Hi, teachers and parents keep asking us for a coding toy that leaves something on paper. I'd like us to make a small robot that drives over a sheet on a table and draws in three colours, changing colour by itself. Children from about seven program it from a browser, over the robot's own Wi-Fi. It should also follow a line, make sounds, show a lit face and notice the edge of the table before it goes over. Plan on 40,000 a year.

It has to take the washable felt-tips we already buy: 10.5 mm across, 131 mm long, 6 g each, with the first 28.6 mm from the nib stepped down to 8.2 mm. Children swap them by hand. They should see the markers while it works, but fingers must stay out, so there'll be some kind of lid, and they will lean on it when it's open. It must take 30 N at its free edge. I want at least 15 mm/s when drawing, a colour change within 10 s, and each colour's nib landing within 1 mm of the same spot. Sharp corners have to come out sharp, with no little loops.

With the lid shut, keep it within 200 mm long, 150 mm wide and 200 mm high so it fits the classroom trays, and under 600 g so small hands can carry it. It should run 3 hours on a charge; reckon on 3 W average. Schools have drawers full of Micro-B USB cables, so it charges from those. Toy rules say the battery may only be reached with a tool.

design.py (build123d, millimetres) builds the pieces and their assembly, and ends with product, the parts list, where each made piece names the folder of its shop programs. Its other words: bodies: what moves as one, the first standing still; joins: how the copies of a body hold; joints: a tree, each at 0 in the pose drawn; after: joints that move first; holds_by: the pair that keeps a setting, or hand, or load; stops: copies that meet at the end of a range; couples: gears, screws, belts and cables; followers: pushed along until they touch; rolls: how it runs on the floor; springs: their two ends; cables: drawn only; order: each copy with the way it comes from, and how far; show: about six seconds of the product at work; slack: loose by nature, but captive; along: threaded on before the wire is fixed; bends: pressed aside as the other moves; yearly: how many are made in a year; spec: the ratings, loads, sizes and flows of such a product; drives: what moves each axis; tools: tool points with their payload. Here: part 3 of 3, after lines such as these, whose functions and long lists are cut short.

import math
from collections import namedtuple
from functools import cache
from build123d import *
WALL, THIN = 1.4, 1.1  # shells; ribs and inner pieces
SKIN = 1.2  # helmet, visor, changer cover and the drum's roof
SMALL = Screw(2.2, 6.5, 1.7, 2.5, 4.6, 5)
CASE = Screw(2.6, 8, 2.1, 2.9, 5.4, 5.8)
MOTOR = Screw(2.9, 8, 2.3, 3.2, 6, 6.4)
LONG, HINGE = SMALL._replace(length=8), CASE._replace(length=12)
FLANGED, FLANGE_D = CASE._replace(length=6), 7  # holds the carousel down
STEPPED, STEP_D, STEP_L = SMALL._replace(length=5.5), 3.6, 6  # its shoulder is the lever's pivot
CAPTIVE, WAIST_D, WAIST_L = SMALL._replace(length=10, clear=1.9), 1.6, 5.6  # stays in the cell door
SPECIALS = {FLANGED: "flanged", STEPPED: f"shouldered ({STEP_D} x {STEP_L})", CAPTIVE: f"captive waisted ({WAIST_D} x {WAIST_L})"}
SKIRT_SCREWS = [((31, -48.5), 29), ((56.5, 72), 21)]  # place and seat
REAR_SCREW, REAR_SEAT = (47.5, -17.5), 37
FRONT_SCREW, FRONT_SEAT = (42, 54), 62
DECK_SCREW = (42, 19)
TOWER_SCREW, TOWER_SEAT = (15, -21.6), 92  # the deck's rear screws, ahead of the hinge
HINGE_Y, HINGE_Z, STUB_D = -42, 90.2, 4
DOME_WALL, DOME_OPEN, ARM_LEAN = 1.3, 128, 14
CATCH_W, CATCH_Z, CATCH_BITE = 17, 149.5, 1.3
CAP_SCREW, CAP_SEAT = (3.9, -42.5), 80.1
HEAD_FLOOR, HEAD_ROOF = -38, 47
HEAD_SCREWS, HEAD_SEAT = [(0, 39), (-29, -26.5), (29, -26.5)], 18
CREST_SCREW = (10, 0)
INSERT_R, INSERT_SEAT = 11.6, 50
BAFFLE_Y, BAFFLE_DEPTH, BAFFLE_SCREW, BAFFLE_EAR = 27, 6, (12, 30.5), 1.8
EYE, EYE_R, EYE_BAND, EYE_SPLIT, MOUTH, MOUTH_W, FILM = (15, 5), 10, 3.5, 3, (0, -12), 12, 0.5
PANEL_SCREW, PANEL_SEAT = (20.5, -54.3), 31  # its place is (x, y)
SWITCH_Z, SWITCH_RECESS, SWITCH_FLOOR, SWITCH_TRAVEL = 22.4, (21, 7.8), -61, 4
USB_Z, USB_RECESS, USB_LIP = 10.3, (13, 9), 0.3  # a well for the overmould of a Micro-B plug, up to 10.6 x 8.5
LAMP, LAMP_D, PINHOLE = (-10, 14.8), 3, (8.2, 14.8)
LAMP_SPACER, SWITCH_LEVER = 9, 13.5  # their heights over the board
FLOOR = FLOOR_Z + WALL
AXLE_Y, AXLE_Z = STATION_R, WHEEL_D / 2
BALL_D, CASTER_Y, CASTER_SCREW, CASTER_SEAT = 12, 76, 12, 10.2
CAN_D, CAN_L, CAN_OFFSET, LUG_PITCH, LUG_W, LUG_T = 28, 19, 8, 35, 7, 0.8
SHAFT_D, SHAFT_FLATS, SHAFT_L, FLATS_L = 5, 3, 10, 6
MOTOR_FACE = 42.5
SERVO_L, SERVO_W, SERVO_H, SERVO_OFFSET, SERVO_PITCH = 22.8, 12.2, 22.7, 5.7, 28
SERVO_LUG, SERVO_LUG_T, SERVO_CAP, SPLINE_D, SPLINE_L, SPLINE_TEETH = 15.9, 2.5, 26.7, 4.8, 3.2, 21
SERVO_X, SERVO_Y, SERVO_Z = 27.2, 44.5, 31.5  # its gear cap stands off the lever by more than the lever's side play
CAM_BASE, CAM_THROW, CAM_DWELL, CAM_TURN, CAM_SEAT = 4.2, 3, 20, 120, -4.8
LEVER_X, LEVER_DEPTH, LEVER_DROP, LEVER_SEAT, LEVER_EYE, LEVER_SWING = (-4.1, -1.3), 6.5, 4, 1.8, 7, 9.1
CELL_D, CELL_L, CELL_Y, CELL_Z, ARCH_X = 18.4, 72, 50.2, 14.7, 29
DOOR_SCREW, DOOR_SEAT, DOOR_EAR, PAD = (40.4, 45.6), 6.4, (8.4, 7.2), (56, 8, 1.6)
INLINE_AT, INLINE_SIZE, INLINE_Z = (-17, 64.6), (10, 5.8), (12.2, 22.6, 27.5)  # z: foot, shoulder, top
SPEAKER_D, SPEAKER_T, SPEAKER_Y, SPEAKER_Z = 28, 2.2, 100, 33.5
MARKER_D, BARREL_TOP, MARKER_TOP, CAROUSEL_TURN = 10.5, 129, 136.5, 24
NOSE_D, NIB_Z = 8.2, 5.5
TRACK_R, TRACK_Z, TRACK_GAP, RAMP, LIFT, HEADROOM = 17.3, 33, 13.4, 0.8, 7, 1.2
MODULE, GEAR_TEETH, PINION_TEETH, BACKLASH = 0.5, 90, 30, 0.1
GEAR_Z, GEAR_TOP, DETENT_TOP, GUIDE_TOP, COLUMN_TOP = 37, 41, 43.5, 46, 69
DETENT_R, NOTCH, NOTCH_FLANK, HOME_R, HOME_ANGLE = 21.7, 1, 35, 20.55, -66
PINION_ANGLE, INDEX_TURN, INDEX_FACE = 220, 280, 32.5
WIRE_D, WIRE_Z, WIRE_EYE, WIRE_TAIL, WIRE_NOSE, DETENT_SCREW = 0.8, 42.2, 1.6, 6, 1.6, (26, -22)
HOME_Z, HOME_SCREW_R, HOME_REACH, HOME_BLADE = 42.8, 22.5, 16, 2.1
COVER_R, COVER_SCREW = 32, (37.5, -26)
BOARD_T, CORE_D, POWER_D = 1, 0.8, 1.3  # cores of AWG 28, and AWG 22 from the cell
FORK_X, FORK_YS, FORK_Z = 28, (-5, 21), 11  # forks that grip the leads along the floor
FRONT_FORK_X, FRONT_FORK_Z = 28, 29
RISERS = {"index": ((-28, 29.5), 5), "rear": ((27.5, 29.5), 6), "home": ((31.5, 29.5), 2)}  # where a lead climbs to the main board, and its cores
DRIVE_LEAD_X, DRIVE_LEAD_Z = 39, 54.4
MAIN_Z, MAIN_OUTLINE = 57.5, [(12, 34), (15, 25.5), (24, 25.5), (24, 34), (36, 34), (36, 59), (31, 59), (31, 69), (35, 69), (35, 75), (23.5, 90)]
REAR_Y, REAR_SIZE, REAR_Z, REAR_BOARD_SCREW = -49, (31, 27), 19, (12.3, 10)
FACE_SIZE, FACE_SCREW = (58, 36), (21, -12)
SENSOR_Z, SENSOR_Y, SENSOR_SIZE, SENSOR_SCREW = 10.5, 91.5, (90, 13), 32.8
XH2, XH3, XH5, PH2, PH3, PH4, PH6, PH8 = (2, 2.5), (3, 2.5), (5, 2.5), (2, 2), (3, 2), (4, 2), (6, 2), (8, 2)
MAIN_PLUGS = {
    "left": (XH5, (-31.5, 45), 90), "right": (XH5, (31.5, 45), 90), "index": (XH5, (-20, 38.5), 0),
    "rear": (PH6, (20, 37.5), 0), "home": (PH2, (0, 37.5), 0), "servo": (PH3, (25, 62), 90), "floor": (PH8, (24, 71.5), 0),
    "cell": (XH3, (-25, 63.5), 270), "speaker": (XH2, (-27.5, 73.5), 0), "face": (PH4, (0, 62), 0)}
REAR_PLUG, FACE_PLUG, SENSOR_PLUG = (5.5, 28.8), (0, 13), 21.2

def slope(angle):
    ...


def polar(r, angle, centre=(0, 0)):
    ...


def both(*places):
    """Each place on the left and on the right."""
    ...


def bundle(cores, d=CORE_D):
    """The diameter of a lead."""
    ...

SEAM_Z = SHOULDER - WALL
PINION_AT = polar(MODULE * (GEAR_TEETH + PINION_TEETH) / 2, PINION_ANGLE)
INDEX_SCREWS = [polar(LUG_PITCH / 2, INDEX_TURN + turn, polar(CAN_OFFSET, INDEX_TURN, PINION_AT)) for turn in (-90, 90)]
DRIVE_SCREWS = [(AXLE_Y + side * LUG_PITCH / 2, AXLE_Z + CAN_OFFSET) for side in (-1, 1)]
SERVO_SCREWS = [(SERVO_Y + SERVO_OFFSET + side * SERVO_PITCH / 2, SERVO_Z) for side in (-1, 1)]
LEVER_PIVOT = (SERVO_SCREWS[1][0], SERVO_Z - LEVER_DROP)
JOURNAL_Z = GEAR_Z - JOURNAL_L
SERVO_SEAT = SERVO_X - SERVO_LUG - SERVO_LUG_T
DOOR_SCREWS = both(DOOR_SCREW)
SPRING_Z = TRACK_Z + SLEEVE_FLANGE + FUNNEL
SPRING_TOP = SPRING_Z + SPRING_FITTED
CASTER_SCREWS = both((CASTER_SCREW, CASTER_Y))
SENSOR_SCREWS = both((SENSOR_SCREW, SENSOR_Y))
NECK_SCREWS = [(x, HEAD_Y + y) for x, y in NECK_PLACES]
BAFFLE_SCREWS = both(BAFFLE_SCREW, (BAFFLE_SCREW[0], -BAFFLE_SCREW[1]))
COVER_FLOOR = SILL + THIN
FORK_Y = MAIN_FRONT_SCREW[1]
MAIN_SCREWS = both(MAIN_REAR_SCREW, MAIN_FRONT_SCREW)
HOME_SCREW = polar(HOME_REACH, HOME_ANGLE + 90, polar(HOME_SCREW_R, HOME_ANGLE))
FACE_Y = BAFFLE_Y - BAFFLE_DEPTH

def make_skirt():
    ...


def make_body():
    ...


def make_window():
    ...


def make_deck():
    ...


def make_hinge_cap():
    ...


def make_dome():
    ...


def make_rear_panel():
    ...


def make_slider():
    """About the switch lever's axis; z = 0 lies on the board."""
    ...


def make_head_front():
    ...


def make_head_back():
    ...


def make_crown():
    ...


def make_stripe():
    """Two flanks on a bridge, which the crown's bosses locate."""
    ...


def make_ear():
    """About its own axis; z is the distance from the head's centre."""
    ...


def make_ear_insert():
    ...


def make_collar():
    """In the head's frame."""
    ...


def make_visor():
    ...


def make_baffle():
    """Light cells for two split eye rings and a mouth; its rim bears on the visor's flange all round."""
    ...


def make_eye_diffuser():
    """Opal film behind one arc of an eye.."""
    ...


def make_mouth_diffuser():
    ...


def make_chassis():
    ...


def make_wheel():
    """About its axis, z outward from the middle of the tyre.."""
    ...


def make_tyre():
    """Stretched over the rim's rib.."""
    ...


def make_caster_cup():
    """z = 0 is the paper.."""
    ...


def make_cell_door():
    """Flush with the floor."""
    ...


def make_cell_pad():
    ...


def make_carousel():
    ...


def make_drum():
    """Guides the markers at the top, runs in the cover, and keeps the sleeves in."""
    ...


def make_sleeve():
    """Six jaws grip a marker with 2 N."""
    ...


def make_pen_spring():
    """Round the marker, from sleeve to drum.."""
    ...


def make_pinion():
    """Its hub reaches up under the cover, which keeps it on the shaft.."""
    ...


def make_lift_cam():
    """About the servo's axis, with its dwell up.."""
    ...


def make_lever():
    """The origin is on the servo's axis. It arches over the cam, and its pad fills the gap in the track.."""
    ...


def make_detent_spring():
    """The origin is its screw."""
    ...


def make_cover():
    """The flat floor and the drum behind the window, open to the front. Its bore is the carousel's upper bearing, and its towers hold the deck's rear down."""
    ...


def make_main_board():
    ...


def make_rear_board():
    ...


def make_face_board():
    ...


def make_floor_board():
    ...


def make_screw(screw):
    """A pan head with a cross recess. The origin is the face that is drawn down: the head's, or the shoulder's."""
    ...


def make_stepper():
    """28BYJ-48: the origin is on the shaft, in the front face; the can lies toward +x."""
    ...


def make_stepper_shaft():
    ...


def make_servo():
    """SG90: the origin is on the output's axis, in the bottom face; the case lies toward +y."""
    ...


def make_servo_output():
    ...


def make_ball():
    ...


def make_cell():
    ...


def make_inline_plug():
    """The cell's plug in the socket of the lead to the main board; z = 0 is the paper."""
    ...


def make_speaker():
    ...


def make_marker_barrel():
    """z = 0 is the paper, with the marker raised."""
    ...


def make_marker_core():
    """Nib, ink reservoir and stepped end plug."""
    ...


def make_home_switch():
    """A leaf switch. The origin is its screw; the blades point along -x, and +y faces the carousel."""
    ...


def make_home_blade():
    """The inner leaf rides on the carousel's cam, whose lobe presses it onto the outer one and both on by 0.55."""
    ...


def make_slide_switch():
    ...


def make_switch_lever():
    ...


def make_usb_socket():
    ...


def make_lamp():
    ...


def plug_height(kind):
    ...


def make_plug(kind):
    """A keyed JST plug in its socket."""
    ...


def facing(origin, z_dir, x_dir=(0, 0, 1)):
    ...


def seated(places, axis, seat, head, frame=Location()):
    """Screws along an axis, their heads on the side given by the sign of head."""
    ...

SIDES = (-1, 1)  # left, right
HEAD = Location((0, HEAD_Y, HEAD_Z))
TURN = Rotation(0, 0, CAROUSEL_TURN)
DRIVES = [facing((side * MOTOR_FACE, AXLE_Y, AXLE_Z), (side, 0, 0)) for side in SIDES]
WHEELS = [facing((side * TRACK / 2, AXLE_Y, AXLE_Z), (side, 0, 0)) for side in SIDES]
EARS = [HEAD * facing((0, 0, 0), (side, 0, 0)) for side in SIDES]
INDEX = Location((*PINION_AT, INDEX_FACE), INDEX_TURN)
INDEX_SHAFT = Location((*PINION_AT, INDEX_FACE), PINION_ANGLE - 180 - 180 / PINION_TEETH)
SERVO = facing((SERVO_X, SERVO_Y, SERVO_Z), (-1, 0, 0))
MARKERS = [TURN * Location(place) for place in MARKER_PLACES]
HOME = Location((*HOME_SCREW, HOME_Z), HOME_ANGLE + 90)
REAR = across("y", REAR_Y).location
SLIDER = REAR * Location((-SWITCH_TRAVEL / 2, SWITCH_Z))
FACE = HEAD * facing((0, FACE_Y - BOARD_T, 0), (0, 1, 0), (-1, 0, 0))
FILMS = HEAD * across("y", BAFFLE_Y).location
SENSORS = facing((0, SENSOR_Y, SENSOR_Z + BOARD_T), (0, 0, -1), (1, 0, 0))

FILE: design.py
PLUGS = {name: (kind, Location((*place, MAIN_Z + BOARD_T), turn)) for name, (kind, place, turn) in MAIN_PLUGS.items()}
PLUGS["rear board"] = PH6, facing((REAR_PLUG[0], REAR_Y + BOARD_T, REAR_PLUG[1]), (0, 1, 0), (-1, 0, 0))
PLUGS["face board"] = PH4, FACE * facing(FACE_PLUG, (0, 0, -1), (-1, 0, 0))
PLUGS["floor board"] = PH8, SENSORS * facing((SENSOR_PLUG, 0), (0, 0, -1), (-1, 0, 0))
SCREWS = {
    "left motor": (MOTOR, seated(DRIVE_SCREWS, "x", -MOTOR_FACE, -1)),
    "right motor": (MOTOR, seated(DRIVE_SCREWS, "x", MOTOR_FACE, 1)),
    "index motor": (MOTOR, seated(INDEX_SCREWS, "z", INDEX_FACE, 1)),
    "skirt": (CASE, [screw for place, seat in SKIRT_SCREWS for screw in seated(both(place), "z", seat - WALL, -1)]),
    "body": (CASE, seated(both(REAR_SCREW), "z", REAR_SEAT - WALL, -1) + seated(both(FRONT_SCREW), "z", FRONT_SEAT - WALL, -1)),
    "cover": (CASE, seated(both(COVER_SCREW), "z", COVER_FLOOR, 1)),
    "deck": (CASE, seated(both(DECK_SCREW), "z", SEAM_Z, -1) + seated(both(TOWER_SCREW), "z", TOWER_SEAT - WALL, -1)),
    "neck": (CASE, seated(NECK_SCREWS, "z", SEAM_Z, -1)),
    "cam": (SMALL, seated([(SERVO_Y, SERVO_Z)], "x", CAM_SEAT, -1)),
    "lever": (STEPPED, seated([LEVER_PIVOT], "x", LEVER_SEAT, -1)),
    "pivot": (FLANGED, seated([(0, 0)], "z", JOURNAL_Z, -1)),
    "panel": (SMALL, seated(both(PANEL_SCREW), "z", PANEL_SEAT - WALL, -1)),
    "servo": (LONG, seated(SERVO_SCREWS, "x", SERVO_SEAT + SERVO_LUG_T, 1)),
    "caster": (SMALL, seated(CASTER_SCREWS, "z", CASTER_SEAT + WALL, 1)),
    "floor board": (SMALL, seated(SENSOR_SCREWS, "z", SENSOR_Z + BOARD_T, 1)),
    "cell door": (CAPTIVE, seated(DOOR_SCREWS, "z", DOOR_SEAT - WALL, -1)),
    "drum": (CASE, seated([(0, 0)], "z", COLUMN_TOP + WALL, 1)),
    "detent": (SMALL, seated([DETENT_SCREW], "z", WIRE_Z + WIRE_D / 2, 1)),
    "home switch": (SMALL, seated([HOME_SCREW], "z", HOME_Z + WALL, 1)),
    "rear board": (SMALL, seated(both(REAR_BOARD_SCREW), "y", REAR_Y + BOARD_T, 1)),
    "main board": (SMALL, seated(MAIN_SCREWS, "z", MAIN_Z + BOARD_T, 1)),
    "hinge cap": (HINGE, seated(both(CAP_SCREW), "z", CAP_SEAT, -1)),
    "face board": (SMALL, seated(both(FACE_SCREW), "y", FACE_Y - BOARD_T, -1, HEAD)),
    "baffle": (SMALL, seated(BAFFLE_SCREWS, "y", BAFFLE_Y, -1, HEAD)),
    "left ear": (SMALL, seated([(0, 0)], "z", INSERT_SEAT - THIN, -1, EARS[0])),
    "right ear": (SMALL, seated([(0, 0)], "z", INSERT_SEAT - THIN, -1, EARS[1])),
    "head": (SMALL, seated(HEAD_SCREWS, "y", HEAD_SEAT - WALL, -1, HEAD)),
    "crest": (SMALL, seated(both(CREST_SCREW), "z", HEAD_ROOF - SKIN, -1, HEAD))}
SCREW_NAMES = {MOTOR: "Motor screw", CASE: "Case screw", SMALL: "Small screw", LONG: "Servo screw", HINGE: "Hinge screw", FLANGED: "Flange screw", STEPPED: "Shoulder screw", CAPTIVE: "Door screw"}
PLUG_NAMES = {XH2: "Speaker plug", XH3: "Cell plug", XH5: "Motor plug", PH2: "Two-way plug", PH3: "Three-way plug", PH4: "Four-way plug", PH6: "Six-way plug",
              PH8: "Eight-way plug"}


def screws(use):
    """The names of the screws of one use."""
    kind = SCREWS[use][0]
    uses = [name for name, (other, places) in SCREWS.items() if other == kind for _ in places]
    return [f"{SCREW_NAMES[kind]}-{k}" for k, name in enumerate(uses, 1) if name == use]


def plug(use):
    kind = PLUGS[use][0]
    return f"{PLUG_NAMES[kind]}-{[name for name, (other, _) in PLUGS.items() if other == kind].index(use) + 1}"


def all_screws(kind):
    screw = make_screw(kind)
    return [place * screw for other, places in SCREWS.values() if other == kind for place in places]


def all_plugs(kind):
    part = make_plug(kind)
    return [place * part for other, place in PLUGS.values() if other == kind]


if __name__ == "__main__":
    stepper, shaft, barrel, core = make_stepper(), make_stepper_shaft(), make_marker_barrel(), make_marker_core()
    assembly = Compound(children=[
        Location() * make_chassis(),  # Chassis-1
        Location() * make_skirt(),  # Skirt-1
        Location() * make_body(),  # Body-1
        Location() * make_window(),  # Window-1
        Location() * make_deck(),  # Deck-1
        Location() * make_hinge_cap(),  # Hinge cap-1
        Location() * make_dome(),  # Dome-1
        Location() * make_rear_panel(),  # Rear panel-1
        SLIDER * make_slider(),  # Slider-1
        HEAD * make_collar(),  # Neck collar-1
        HEAD * make_head_front(),  # Head front-1
        HEAD * make_head_back(),  # Head back-1
        HEAD * make_stripe(),  # Stripe-1
        HEAD * make_crown(),  # Crown-1
        *[place * make_ear() for place in EARS],  # Ear
        *[place * make_ear_insert() for place in EARS],  # Ear insert
        HEAD * make_visor(),  # Visor-1
        HEAD * make_baffle(),  # Baffle-1
        *[FILMS * Location(eye, turn) * make_eye_diffuser() for eye in both(EYE) for turn in (0, 180)],  # Eye diffuser
        FILMS * Location(MOUTH) * make_mouth_diffuser(),  # Mouth diffuser-1
        *[place * stepper for place in DRIVES + [INDEX]],  # Stepper
        *[place * shaft for place in DRIVES + [INDEX_SHAFT]],  # Stepper shaft
        *[place * make_wheel() for place in WHEELS],  # Wheel
        *[place * make_tyre() for place in WHEELS],  # Tyre
        Location((0, CASTER_Y, BALL_D / 2)) * make_ball(),  # Caster ball-1
        Location((0, CASTER_Y, 0)) * make_caster_cup(),  # Caster cup-1
        INDEX_SHAFT * Location((0, 0, SHAFT_L - FLATS_L)) * make_pinion(),  # Pinion-1
        TURN * make_carousel(),  # Carousel-1
        TURN * make_drum(),  # Drum-1
        *[place * Location((0, 0, TRACK_Z)) * make_sleeve() for place in MARKERS],  # Sleeve
        *[place * Location((0, 0, SPRING_Z)) * make_pen_spring() for place in MARKERS],  # Pen spring
        MARKERS[0] * barrel,  # Pink marker-1
        MARKERS[0] * core,  # Pink core-1
        MARKERS[1] * barrel,  # Blue marker-1
        MARKERS[1] * core,  # Blue core-1
        MARKERS[2] * barrel,  # Green marker-1
        MARKERS[2] * core,  # Green core-1
        SERVO * make_servo(),  # Servo-1
        SERVO * make_servo_output(),  # Servo output-1
        Location((0, SERVO_Y, SERVO_Z)) * make_lift_cam(),  # Lift cam-1
        Location((0, SERVO_Y, SERVO_Z)) * make_lever(),  # Lift lever-1
        Location((*DETENT_SCREW, WIRE_Z)) * make_detent_spring(),  # Detent spring-1
        HOME * make_home_switch(),  # Home switch-1
        HOME * make_home_blade(),  # Home blade-1
        Location() * make_cover(),  # Changer cover-1
        Location((0, CELL_Y, FLOOR)) * make_cell_pad(),  # Cell pad-1
        Location((0, CELL_Y, CELL_Z)) * make_cell(),  # Cell-1
        Location(INLINE_AT) * make_inline_plug(),  # In-line plug-1
        Location((0, CELL_Y, 0)) * make_cell_door(),  # Cell door-1
        facing((0, SPEAKER_Y, SPEAKER_Z), (0, 1, 0)) * make_speaker(),  # Speaker-1
        Location((0, 0, MAIN_Z)) * make_main_board(),  # Main board-1
        REAR * Location((0, 0, -BOARD_T)) * make_rear_board(),  # Rear board-1
        FACE * make_face_board(),  # Face board-1
        SENSORS * make_floor_board(),  # Floor board-1
        REAR * Location((0, SWITCH_Z)) * make_slide_switch(),  # Power switch-1
        SLIDER * make_switch_lever(),  # Switch lever-1
        REAR * Location((0, USB_Z)) * make_usb_socket(),  # USB socket-1
        REAR * Location(LAMP) * make_lamp(),  # Power lamp-1
        *all_plugs(XH2),  # Speaker plug
        *all_plugs(XH3),  # Cell plug
        *all_plugs(XH5),  # Motor plug
        *all_plugs(PH2),  # Two-way plug
        *all_plugs(PH3),  # Three-way plug
        *all_plugs(PH4),  # Four-way plug
        *all_plugs(PH6),  # Six-way plug
        *all_plugs(PH8),  # Eight-way plug
        *all_screws(MOTOR),  # Motor screw
        *all_screws(CASE),  # Case screw
        *all_screws(SMALL),  # Small screw
        *all_screws(LONG),  # Servo screw
        *all_screws(HINGE),  # Hinge screw
        *all_screws(FLANGED),  # Flange screw
        *all_screws(STEPPED),  # Shoulder screw
        *all_screws(CAPTIVE),  # Door screw
    ])


def made(material, finish, *names, **more):
    return {name: {"folder": name.lower().replace(" ", "_"), "material": material, "finish": finish, **more} for name in names}


def bought(name, finish, material, grams, **more):
    return {"bought": name, "finish": finish, "material": material, "grams": grams, **more}


def wire(colour, points, d=CORE_D):
    """One core, through corners that are rounded to a little over three diameters."""
    ways = [(b - a).normalized() for a, b in zip(points, points[1:])]
    through = [(points[0], ways[0])]
    for corner, before, after in zip(points[1:], ways, ways[1:]):
        reach = 3.3 * d * slope(before.get_angle(after) / 2)
        through += [(corner - before * reach, before), (corner + after * reach, after)]
    through.append((points[-1], ways[-1]))
    return {"d": d, "finish": f"{colour} plastic", "through": [["frame", list(point), list(way)] for point, way in through]}


def lead(colours, plugs, *corners, d=CORE_D):
    """A bundle of cores that fans out to the ways of the plug at its start and at its end."""
    colours, points = colours.split(), [Vector(corner) for corner in corners]
    ways = [(b - a).normalized() for a, b in zip(points, points[1:])]
    count, cores = len(colours), []
    for k, colour in enumerate(colours):
        aside = Plane((0, 0, 0), z_dir=ways[0]).from_local_coords(polar((bundle(count, d) - d) / 2, 360 * k / count))
        path = [points[0] + aside]
        for corner, before, after in zip(points[1:], ways, ways[1:]):
            mitre = aside - before * aside.dot(after) / (1 + before.dot(after))
            path.append(corner + mitre)
            aside = mitre - after * mitre.dot(after)
        path.append(points[-1] + aside)
        for use, entry, corner in zip(plugs, (0, -1), (1, -2)):
            if use:
                (_, pitch), socket = ENDS[use][0], Plane(ENDS[use][1])
                path[entry] = points[entry] + socket.x_dir * (k - (count - 1) / 2) * pitch
                path[corner] = path[entry] + socket.z_dir * (path[corner] - points[entry]).dot(socket.z_dir)
        cores.append(wire(colour, path, d))
    return cores


def into(use, rise=6):
    """The last corner over a plug, and the plug's wire entry."""
    kind, place = PLUGS[use]
    return [tuple((place * Location((0, 0, plug_height(kind) + z))).position) for z in (rise, 0)]


def riser(use, foot, top):
    """The corners at the foot and the top of a lead's climb to the main board."""
    return [(*RISERS[use][0], z) for z in (foot, top)]


def put(copies, way=None, travel=None):
    step = {"put": [copies] if isinstance(copies, str) else copies}
    return {**step, "from": way, "travel": travel} if way else step


UP, DOWN, LEFT, RIGHT, AHEAD, BEHIND = [0, 0, 1], [0, 0, -1], [-1, 0, 0], [1, 0, 0], [0, 1, 0], [0, -1, 0]
COLOURS = {"Pink": "#e0509a", "Blue": "#1565d8", "Green": "#52a82a"}
DIFFUSERS = [f"Eye diffuser-{k}" for k in (1, 2, 3, 4)] + ["Mouth diffuser-1"]
STEPPER = "28BYJ-48 geared stepper motor 5 V 0.2 A, 64:1, lead cut to length"
SERVO_NAME = "SG90 micro servo 5 V 0.65 A, lead cut to length"
SWITCH_NAME = f"slide switch SPDT 30 V 0.3 A, {SWITCH_TRAVEL} mm travel and pin pitch, long lever"
HOME_NAME = "leaf switch 16 V 0.5 A, 0.6 N at full travel"
ARCH = MAIN_Z + BOARD_T + 16  # leads arch over the main board at this height
ENDS = {**PLUGS, "in-line": (XH3, Location(INLINE_AT))}
PINK_NIB = tuple((MARKERS[0] * Location((0, 0, NIB_Z))).position)
LANDING = math.asin(NIB_Z / (LEVER_PIVOT[0] - TRACK_R))  # the lever's fall as the nib lands, and the cam's turn for it
PEN_DOWN = CAM_DWELL + math.degrees(LANDING + math.acos(1 - (LEVER_PIVOT[0] - SERVO_Y) * math.sin(LANDING) / CAM_THROW))
STEPPER_CORES, CELL_CORES = "blue pink yellow orange red", "red black white"
OUTLET = CAN_OFFSET + 17  # a stepper's leads leave its cap radially, this far from the shaft and 3.5 behind its face

product = {
    "name": "Drawing robot",
    "yearly": 40000,
    "pieces": {
        **made("ABS", "black plastic", "Chassis", "Body", "Deck", "Slider", "Neck collar", "Head front", "Head back", "Crown", "Ear", "Baffle",
               "Wheel", "Drum", "Changer cover", "Cell door"),
        **made("ABS", "white plastic", "Skirt", "Rear panel", "Stripe", "Ear insert"),
        **made("PC", "clear", "Window", "Dome"),
        **made("PC", "smoked clear", "Visor"),
        **made("PET", "#a8d8ff plastic", "Eye diffuser", "Mouth diffuser"),
        **made("acetal (POM)", "white plastic", "Carousel", "Lift lever", "Caster cup"),
        **made("PA6", "black plastic", "Hinge cap"),
        **made("PA6", "white plastic", "Pinion", "Lift cam"),
        **made("PA6", "white plastic", "Sleeve", flexible=True),
        **made("stainless steel 304", "stainless steel", "Pen spring"),
        **made("rubber NR", "black rubber", "Tyre"),
        **made("foam", "dark grey foam", "Cell pad"),
        **made("spring steel", "steel", "Detent spring", flexible=True),
        **made("FR4", "green plastic", "Main board", "Rear board", "Face board", "Floor board"),
        "Stepper": bought(STEPPER, "zinc steel", "steel", 28),
        "Stepper shaft": bought(STEPPER, "brass", "brass", 2),
        "Servo": bought(SERVO_NAME, "#1f4fbf plastic", "ABS", 8.5),
        "Servo output": bought(SERVO_NAME, "white plastic", "acetal (POM)", 0.5),
        "Caster ball": bought(f"nylon bearing ball {BALL_D} mm", "white plastic", "PA6", 1.03),
        "Cell": bought("lithium-ion pack 7.4 V 1300 mAh, two 18350 cells in line, with protection and balancing circuit, thermistor and lead", "#2f7fd0 plastic", "steel", 49),
        "In-line plug": bought("XH 3-way in-line keyed plug and socket, 3 A", "white plastic", "PA6", 0.7),
        "Speaker": bought("speaker 28 mm 8 ohm 0.5 W", "blackened steel", "steel", 4),
        **{f"{colour} marker": bought(f"washable felt-tip marker 10.5 x 131, {colour.lower()}", "white plastic", "PP", 3.5) for colour in COLOURS},
        **{f"{colour} core": bought(f"washable felt-tip marker 10.5 x 131, {colour.lower()}", f"{code} plastic", "PP", 2.5) for colour, code in COLOURS.items()},
        "Home switch": bought(HOME_NAME, "black plastic", "PA6", 0.3),
        "Home blade": bought(HOME_NAME, "brass", "phosphor bronze", 0.09, flexible=True),
        "Power switch": bought(SWITCH_NAME, "zinc steel", "steel", 0.6),
        "Switch lever": bought(SWITCH_NAME, "black plastic", "PA6", 0.05),
        "USB socket": bought("Molex 105133-0001 micro-USB B receptacle, upright, 5 V 1.8 A", "stainless steel", "stainless steel 304", 0.3),
        "Power lamp": bought(f"red LED 3 mm 2 V 10 mA on a {LAMP_SPACER} mm spacer", "#b01820 plastic", "PC", 0.15),
        **{name: bought(f"JST {'XH' if pitch > 2 else 'PH'} {ways}-way keyed plug and socket, {'3' if pitch > 2 else '2'} A", "white plastic", "PA6", round(0.05 * ways * pitch, 2))
           for (ways, pitch), name in PLUG_NAMES.items()},
        **{name: {"bought": f"TAPPING {kind.d}x{kind.length}"} for kind, name in SCREW_NAMES.items() if kind not in (*SPECIALS, HINGE)},
        SCREW_NAMES[HINGE]: {"bought": f"TAPPING {HINGE.d}x{HINGE.length}", "finish": "blackened steel"},  # their heads lie behind the window
        **{SCREW_NAMES[kind]: {"bought": f"{word} thread-forming screw {kind.d} x {kind.length}", "finish": "zinc steel", "material": "steel",
                               "threads": [{"male": True, "d": kind.d, "pitch": -0.8, "from": [0, 0, -WAIST_L * (kind == CAPTIVE)], "to": [0, 0, -kind.length]}]}
           for kind, word in SPECIALS.items()}},
    "bodies": {
        "frame": ["Chassis-1"],
        "left wheel": ["Stepper shaft-1", "Wheel-1", "Tyre-1"],
        "right wheel": ["Stepper shaft-2", "Wheel-2", "Tyre-2"],
        "caster": ["Caster ball-1"],
        "pinion": ["Stepper shaft-3", "Pinion-1"],
        "carousel": ["Carousel-1", "Drum-1", "Pen spring-1", "Pen spring-2", "Pen spring-3", *screws("drum"), *screws("pivot")],
        **{f"{colour.lower()} pen": [f"Sleeve-{k}", f"{colour} marker-1", f"{colour} core-1"] for k, colour in enumerate(COLOURS, 1)},
        "cam": ["Servo output-1", "Lift cam-1", *screws("cam")],
        "lever": ["Lift lever-1"],
        "dome": ["Dome-1"],
        "slider": ["Switch lever-1", "Slider-1"]},
    "joins": [
        ["Wheel-1", "Stepper shaft-1", "press"], ["Wheel-2", "Stepper shaft-2", "press"], ["Pinion-1", "Stepper shaft-3", "press"],
        ["Tyre-1", "Wheel-1", "press"], ["Tyre-2", "Wheel-2", "press"], ["Slider-1", "Switch lever-1", "press"],
        *[[f"{colour} marker-1", f"Sleeve-{k}", "clamp"] for k, colour in enumerate(COLOURS, 1)],
        *[[name, "Baffle-1", "glue"] for name in DIFFUSERS], ["Cell pad-1", "Cell door-1", "glue"],
        *[[name, "Rear board-1", "solder"] for name in ("Power switch-1", "USB socket-1", "Power lamp-1", plug("rear board"))],
        *[[plug(use), "Main board-1", "solder"] for use in MAIN_PLUGS],
        [plug("face board"), "Face board-1", "solder"], [plug("floor board"), "Floor board-1", "solder"]],
    "joints": [
        {"name": "left wheel", "type": "hinge", "on": "frame", "moves": "left wheel", "at": [-MOTOR_FACE, AXLE_Y, AXLE_Z], "axis": LEFT},
        {"name": "right wheel", "type": "hinge", "on": "frame", "moves": "right wheel", "at": [MOTOR_FACE, AXLE_Y, AXLE_Z], "axis": LEFT},
        {"name": "caster", "type": "ball", "on": "frame", "moves": "caster", "at": [0, CASTER_Y, BALL_D / 2], "axis": UP, "slack": True},
        {"name": "carousel", "type": "hinge", "on": "frame", "moves": "carousel", "at": [0, 0, GEAR_Z], "axis": UP},
        {"name": "pinion", "type": "hinge", "on": "frame", "moves": "pinion", "at": [*PINION_AT, INDEX_FACE], "axis": UP},
        {"name": "pen lift", "type": "hinge", "on": "frame", "moves": "cam", "at": [0, SERVO_Y, SERVO_Z], "axis": RIGHT, "range": [0, CAM_TURN],
         "after": {"carousel": -CAROUSEL_TURN}},
        {"name": "lever", "type": "hinge", "on": "frame", "moves": "lever", "at": [LEVER_X[1], *LEVER_PIVOT], "axis": RIGHT, "range": [0, LEVER_SWING]},
        *[{"name": f"{colour.lower()} pen", "type": "slide", "on": "carousel", "moves": f"{colour.lower()} pen", "at": [*tuple(place.position)[:2], GEAR_Z], "axis": UP,
           "range": [-LIFT, HEADROOM]} for colour, place in zip(COLOURS, MARKERS)],
        # shut, its catch clicks into the head, and the arch gives as it is pulled open; open, it lies past centre
        {"name": "dome", "type": "hinge", "on": "frame", "moves": "dome", "at": [0, HINGE_Y, HINGE_Z], "axis": RIGHT, "range": [0, DOME_OPEN], "holds_by": "hand"},
        {"name": "power", "type": "slide", "on": "frame", "moves": "slider", "at": [-SWITCH_TRAVEL / 2, REAR_Y - 4, SWITCH_Z], "axis": RIGHT, "range": [0, SWITCH_TRAVEL],
         "holds_by": ["Power switch-1", "Switch lever-1"]}],
    "stops": [
        {"joint": "dome", "at": 0, "between": ["Dome-1", "Deck-1"]}, {"joint": "dome", "at": DOME_OPEN, "between": ["Dome-1", "Deck-1"]},
        {"joint": "power", "at": 0, "between": ["Switch lever-1", "Power switch-1"]}, {"joint": "power", "at": SWITCH_TRAVEL, "between": ["Switch lever-1", "Power switch-1"]}],
    "couples": [{"follows": "pinion", "drive": "carousel", "ratio": -GEAR_TEETH / PINION_TEETH, "between": ["Pinion-1", "Carousel-1"]}],
    "followers": [
        {"joint": "lever", "between": ["Lift lever-1", "Lift cam-1"], "toward": 1},
        *[{"joint": f"{colour.lower()} pen", "between": [f"Sleeve-{k}", "Lift lever-1", "Chassis-1", "Carousel-1"], "toward": -1} for k, colour in enumerate(COLOURS, 1)]],
    "springs": [{"copy": f"Pen spring-{k}", "from": ["carousel", [*tuple(place.position)[:2], SPRING_TOP]], "to": [f"{colour.lower()} pen", [*tuple(place.position)[:2], SPRING_Z]]}
                for k, (colour, place) in enumerate(zip(COLOURS, MARKERS), 1)],
    "bends": [["Detent spring-1", "Carousel-1"], ["Home blade-1", "Carousel-1"]],
    "rolls": {"along": AHEAD, "wheels": [["left wheel", "Tyre-1"], ["right wheel", "Tyre-2"]]},

    # The steppers run at 512 half steps a second, under their start rate of 600: rated is their torque there, peak at a crawl
    "drives": [
        {"joint": "left wheel", "by": ["Stepper-1", "Stepper shaft-1"], "rated": 0.018, "peak": 0.03, "speed": 45},
        {"joint": "right wheel", "by": ["Stepper-2", "Stepper shaft-2"], "rated": 0.018, "peak": 0.03, "speed": 45},
        {"joint": "carousel", "by": ["Stepper-3", "Stepper shaft-3"], "rated": 0.05, "peak": 0.08, "speed": 15},
        {"joint": "pen lift", "by": ["Servo-1", "Servo output-1"], "rated": 0.05, "peak": 0.16, "speed": 500}],
    "tools": [{"on": "Pink core-1", "at": PINK_NIB, "payload_kg": 0.006}],
    # Rails
    #   CELL 6 to 8.4 V, 0.4 A drawing, 1.7 A at the peak: the pack, through its protection, AWG 22 cores and a resettable 3 A fuse. The controller parks at 6.6 V.
    #   VBUS 5 V, 0.6 A: the USB socket, for the SLM6800 two-cell charger and the lamp only.
    #   5 V, 2 A: AP63205 step-down converter from CELL. At the peak 1.8 A: steppers 3 x 0.17, servo 0.65, amplifier 0.3, the 3.3 V rail 0.35.
    #        The power switch enables this converter and is the stop: open, or with its lead broken, it cuts every drive.
    #   3.3 V, 1 A: TLV62568 step-down converter from 5 V, for the ESP32, the face and the floor sensors (0.47 A at the peak).
    # Loads and inputs, each by its own lead to the main board
    #   left, right and index stepper: a ULN2003A each, five wires. Servo: a PWM pin, three wires.
    #   home switch: an input with pull-up, two wires. Speaker: PAM8302A, two wires. Pack with thermistor: three wires, by a plug behind its door.
    #   rear board (switch, USB, lamp, reset): six wires. Floor board (line, edge, colour): eight. Face board (I2C): four.
    "cables": [
        *[core for side, use in zip(SIDES, ("left", "right")) for core in lead(
            STEPPER_CORES, (None, use), (side * DRIVE_LEAD_X, AXLE_Y, AXLE_Z + OUTLET), *[(side * x, y, DRIVE_LEAD_Z) for x, y in ((DRIVE_LEAD_X, AXLE_Y), (DRIVE_LEAD_X, 28), (42, 43))],
            (side * 42, 43, ARCH), *into(use, 6.2))],
        *lead(STEPPER_CORES, (None, "index"), *[(*polar(OUTLET + out, INDEX_TURN, PINION_AT), z) for out, z in ((0, INDEX_FACE - 3.5), (4, INDEX_FACE - 3.5), (4, FORK_Z))],
              (-FORK_X, -16, FORK_Z), *riser("index", FORK_Z, ARCH), *into("index", 6.2)),
        *lead("yellow black orange red grey white", ("rear board", "rear"), *into("rear board", 6)[::-1], (14, -33, FORK_Z), (32, -29, FORK_Z), (32, -11, FORK_Z), (FORK_X, -7.5, FORK_Z),
              (FORK_X, 24, FORK_Z), *riser("rear", FORK_Z, ARCH), *into("rear", 8)),
        *lead("white black", (None, "home"), (*polar(6, HOME_ANGLE + 90, HOME_SCREW), HOME_Z + WALL / 2), (*polar(9.5, HOME_ANGLE + 90, HOME_SCREW), HOME_Z + WALL / 2),
              (FORK_X + 1.5, -9, 30), (FORK_X, -9, FORK_Z + 2.5), (FORK_X, 24, FORK_Z + 2.5), *riser("home", FORK_Z + 2.5, ARCH + 2.5), (0, 44, ARCH + 2.5), *into("home", 10.5)),
        *lead("brown red orange", (None, "servo"), (SERVO_X - 3, SERVO_Y + SERVO_OFFSET + SERVO_L / 2, SERVO_Z + 4.5), (SERVO_X - 3, 67, SERVO_Z + 4.5), (34, 62, 45),
              (34, 62, ARCH - 1), *into("servo", 7)),
        *lead("grey red black blue yellow grey grey grey", ("floor board", "floor"), *into("floor board", 8)[::-1], (FRONT_FORK_X, FORK_Y + 4, FRONT_FORK_Z),
              (FRONT_FORK_X, FORK_Y - 6, FRONT_FORK_Z), (33.5, 66, 42), (33.5, 66, ARCH - 2), *into("floor", 6)),
        *[wire(colour, [Vector(INLINE_AT[0] + (k - 1) * XH3[1], y, z) for y, z in ((CELL_Y + 6.1, 7.8), (INLINE_AT[1], 7.8), (INLINE_AT[1], INLINE_Z[0]))], POWER_D)
          for k, colour in enumerate(CELL_CORES.split())],
        # a loop of slack lets cell and plug come out through the door
        *lead(CELL_CORES, ("in-line", "cell"), (*INLINE_AT, INLINE_Z[2]), (*INLINE_AT, 35), (INLINE_AT[0], 42, 35), (-28, 42, 40), (-28, 62, 45), (-34.5, 62, 54), (-34.5, 62, ARCH + 1),
              *into("cell", 7.2), d=POWER_D),
        *lead("red black", (None, "speaker"), (-10, SPEAKER_Y - 0.3, SPEAKER_Z), (-10, 92, SPEAKER_Z), (-FRONT_FORK_X, FORK_Y + 6, FRONT_FORK_Z), (-FRONT_FORK_X, FORK_Y - 6, FRONT_FORK_Z),
              (-33.5, 66.5, 44), (-33.5, 66.5, ARCH - 2), *into("speaker", 4.2)),
        # folded in the head, so that the upper shell lifts off far enough to unplug it
        *lead("red black blue yellow", ("face board", "face"), *into("face board", 38)[::-1], (0, 38, 122), (0, 72, 122), (0, 72, 108), (0, 44, 108), (0, 44, 95), *into("face", 28))],
    "order": [
        put("Chassis-1"),
        {"group": "servo", "steps": [put(["Servo-1", "Servo output-1"]), put("Lift cam-1", LEFT, 10), put(screws("cam"), LEFT, 12)]},
        put("@servo", UP, 45), put(screws("servo"), RIGHT, 65), put("Lift lever-1", UP, 50), put(screws("lever"), LEFT, 65),
        # the leads along the floor are pressed into their forks before the drive motors go over them
        put(["Stepper-1", "Stepper shaft-1"], UP, 50), put(screws("left motor"), LEFT, 30),
        put(["Stepper-2", "Stepper shaft-2"], UP, 50), put(screws("right motor"), RIGHT, 30),
        *[step for k, way in ((1, LEFT), (2, RIGHT)) for step in (
            {"group": f"wheel {k}", "steps": [put(f"Wheel-{k}"), put(f"Tyre-{k}", way, 10)]}, put(f"@wheel {k}", way, 25))],
        put("Caster ball-1", UP, 70), put("Caster cup-1", UP, 70), put(screws("caster"), UP, 65),
        {"group": "floor board", "steps": [put("Floor board-1"), put(plug("floor board"), UP, 10)]},
        put("@floor board", UP, 60), put(screws("floor board"), UP, 65),
        put("Speaker-1", UP, 50),
        put(["Stepper-3", "Stepper shaft-3"], UP, 55), put(screws("index motor"), UP, 45), put("Pinion-1", UP, 30),
        put("Carousel-1", UP, 30), put(screws("pivot"), DOWN, 45), put(["Sleeve-1", "Sleeve-2", "Sleeve-3"], UP, 35),
        # the detent's screw is tightened while its nose lies in a notch
        put("Detent spring-1", UP, 70), put(screws("detent"), UP, 70),
        put(["Home switch-1", "Home blade-1"], UP, 70), put(screws("home switch"), UP, 70),
        put(["Pen spring-1", "Pen spring-2", "Pen spring-3"], UP, 20), put("Drum-1", UP, 50), put(screws("drum"), UP, 55),
        {"group": "rear board", "steps": [put("Rear board-1"), put(["Power switch-1", "Switch lever-1"], BEHIND, 10), put(["USB socket-1", "Power lamp-1"], BEHIND, 15),
                                          put(plug("rear board"), AHEAD, 10), put("Slider-1", BEHIND, 10)]},
        {"group": "panel", "steps": [put("Rear panel-1"), put("@rear board", AHEAD, 15), put(screws("rear board"), AHEAD, 20)]},
        {"group": "skirt", "steps": [put("Skirt-1"), put("@panel", AHEAD, 30), put(screws("panel"), DOWN, 40)]},
        put("@skirt", UP, 110), put(screws("skirt"), DOWN, 40),
        put("In-line plug-1", DOWN, 30),
        {"group": "main board", "steps": [put("Main board-1"), put([plug(use) for use in MAIN_PLUGS], UP, 12)]},
        put("@main board", UP, 50), put(screws("main board"), UP, 55),
        put("Cell-1", DOWN, 25), {"group": "door", "steps": [put("Cell door-1"), put("Cell pad-1", UP, 8)]}, put("@door", DOWN, 10), put(screws("cell door"), DOWN, 15),
        # the owner pushes the markers in and pulls them out through the open dome
        *[put([f"{colour} marker-1", f"{colour} core-1"], UP, 135) for colour in COLOURS],
        {"group": "face board", "steps": [put("Face board-1"), put(plug("face board"), BEHIND, 10)]},
        {"group": "face", "steps": [put("Baffle-1"), put(DIFFUSERS, BEHIND, 10), put("@face board", BEHIND, 10), put(screws("face board"), BEHIND, 20)]},
        *[{"group": use, "steps": [put(f"Ear-{k}"), put(f"Ear insert-{k}", out, 10), put(screws(use), back, 20)]}
          for k, use, out, back in ((1, "left ear", LEFT, RIGHT), (2, "right ear", RIGHT, LEFT))],
        {"group": "head", "steps": [
            put("Head front-1"), put("Visor-1", BEHIND, 55), put("@face", BEHIND, 45), put(screws("baffle"), BEHIND, 40),
            put("@left ear", BEHIND, 25), put("@right ear", BEHIND, 25), put("Neck collar-1", BEHIND, 35),
            put("Head back-1", BEHIND, 50), put(screws("head"), BEHIND, 70), put("Stripe-1", UP, 25), put("Crown-1", UP, 30), put(screws("crest"), DOWN, 100)]},
        {"group": "top", "steps": [
            put("Deck-1"), put("@head", UP, 30), {"put": ["Dome-1"], "path": [[0, -CATCH_BITE - 0.3, 0], [0, 0, 100]]}, put("Hinge cap-1", BEHIND, 20), put(screws("hinge cap"), DOWN, 30)]},
        {"group": "upper", "steps": [
            put("Body-1"), put("Changer cover-1", UP, 50), put(screws("cover"), UP, 50), put("Window-1", UP, 50), put("@top", UP, 30),
            put(screws("deck"), DOWN, 90), put(screws("neck"), DOWN, 90)]},
        put("@upper", UP, 140), put(screws("body"), DOWN, 75)],
    "show": [
        {"light": True, "seconds": 0.2}, {"move": {"carousel": -CAROUSEL_TURN}, "seconds": 1.6}, {"move": {"pen lift": PEN_DOWN}, "seconds": 0.3},
        {"move": {"roll": 25}, "seconds": 1.3}, {"move": {"pen lift": 0}, "seconds": 0.3}, {"move": {"carousel": -CAROUSEL_TURN - 120}, "seconds": 8},
        {"move": {"pen lift": PEN_DOWN}, "seconds": 0.3}, {"move": {"roll": 50}, "seconds": 1.3}, {"move": {"pen lift": 0}, "seconds": 0.3}, {"move": {"dome": 90}, "seconds": 0.6}],
    "spec": {"grams": 520, "size": [128, 180, 180], "volts": 7.4, "watts": 3, "run_hours": 3, "loads": [{"joint": "dome", "newtons": 30}]}}
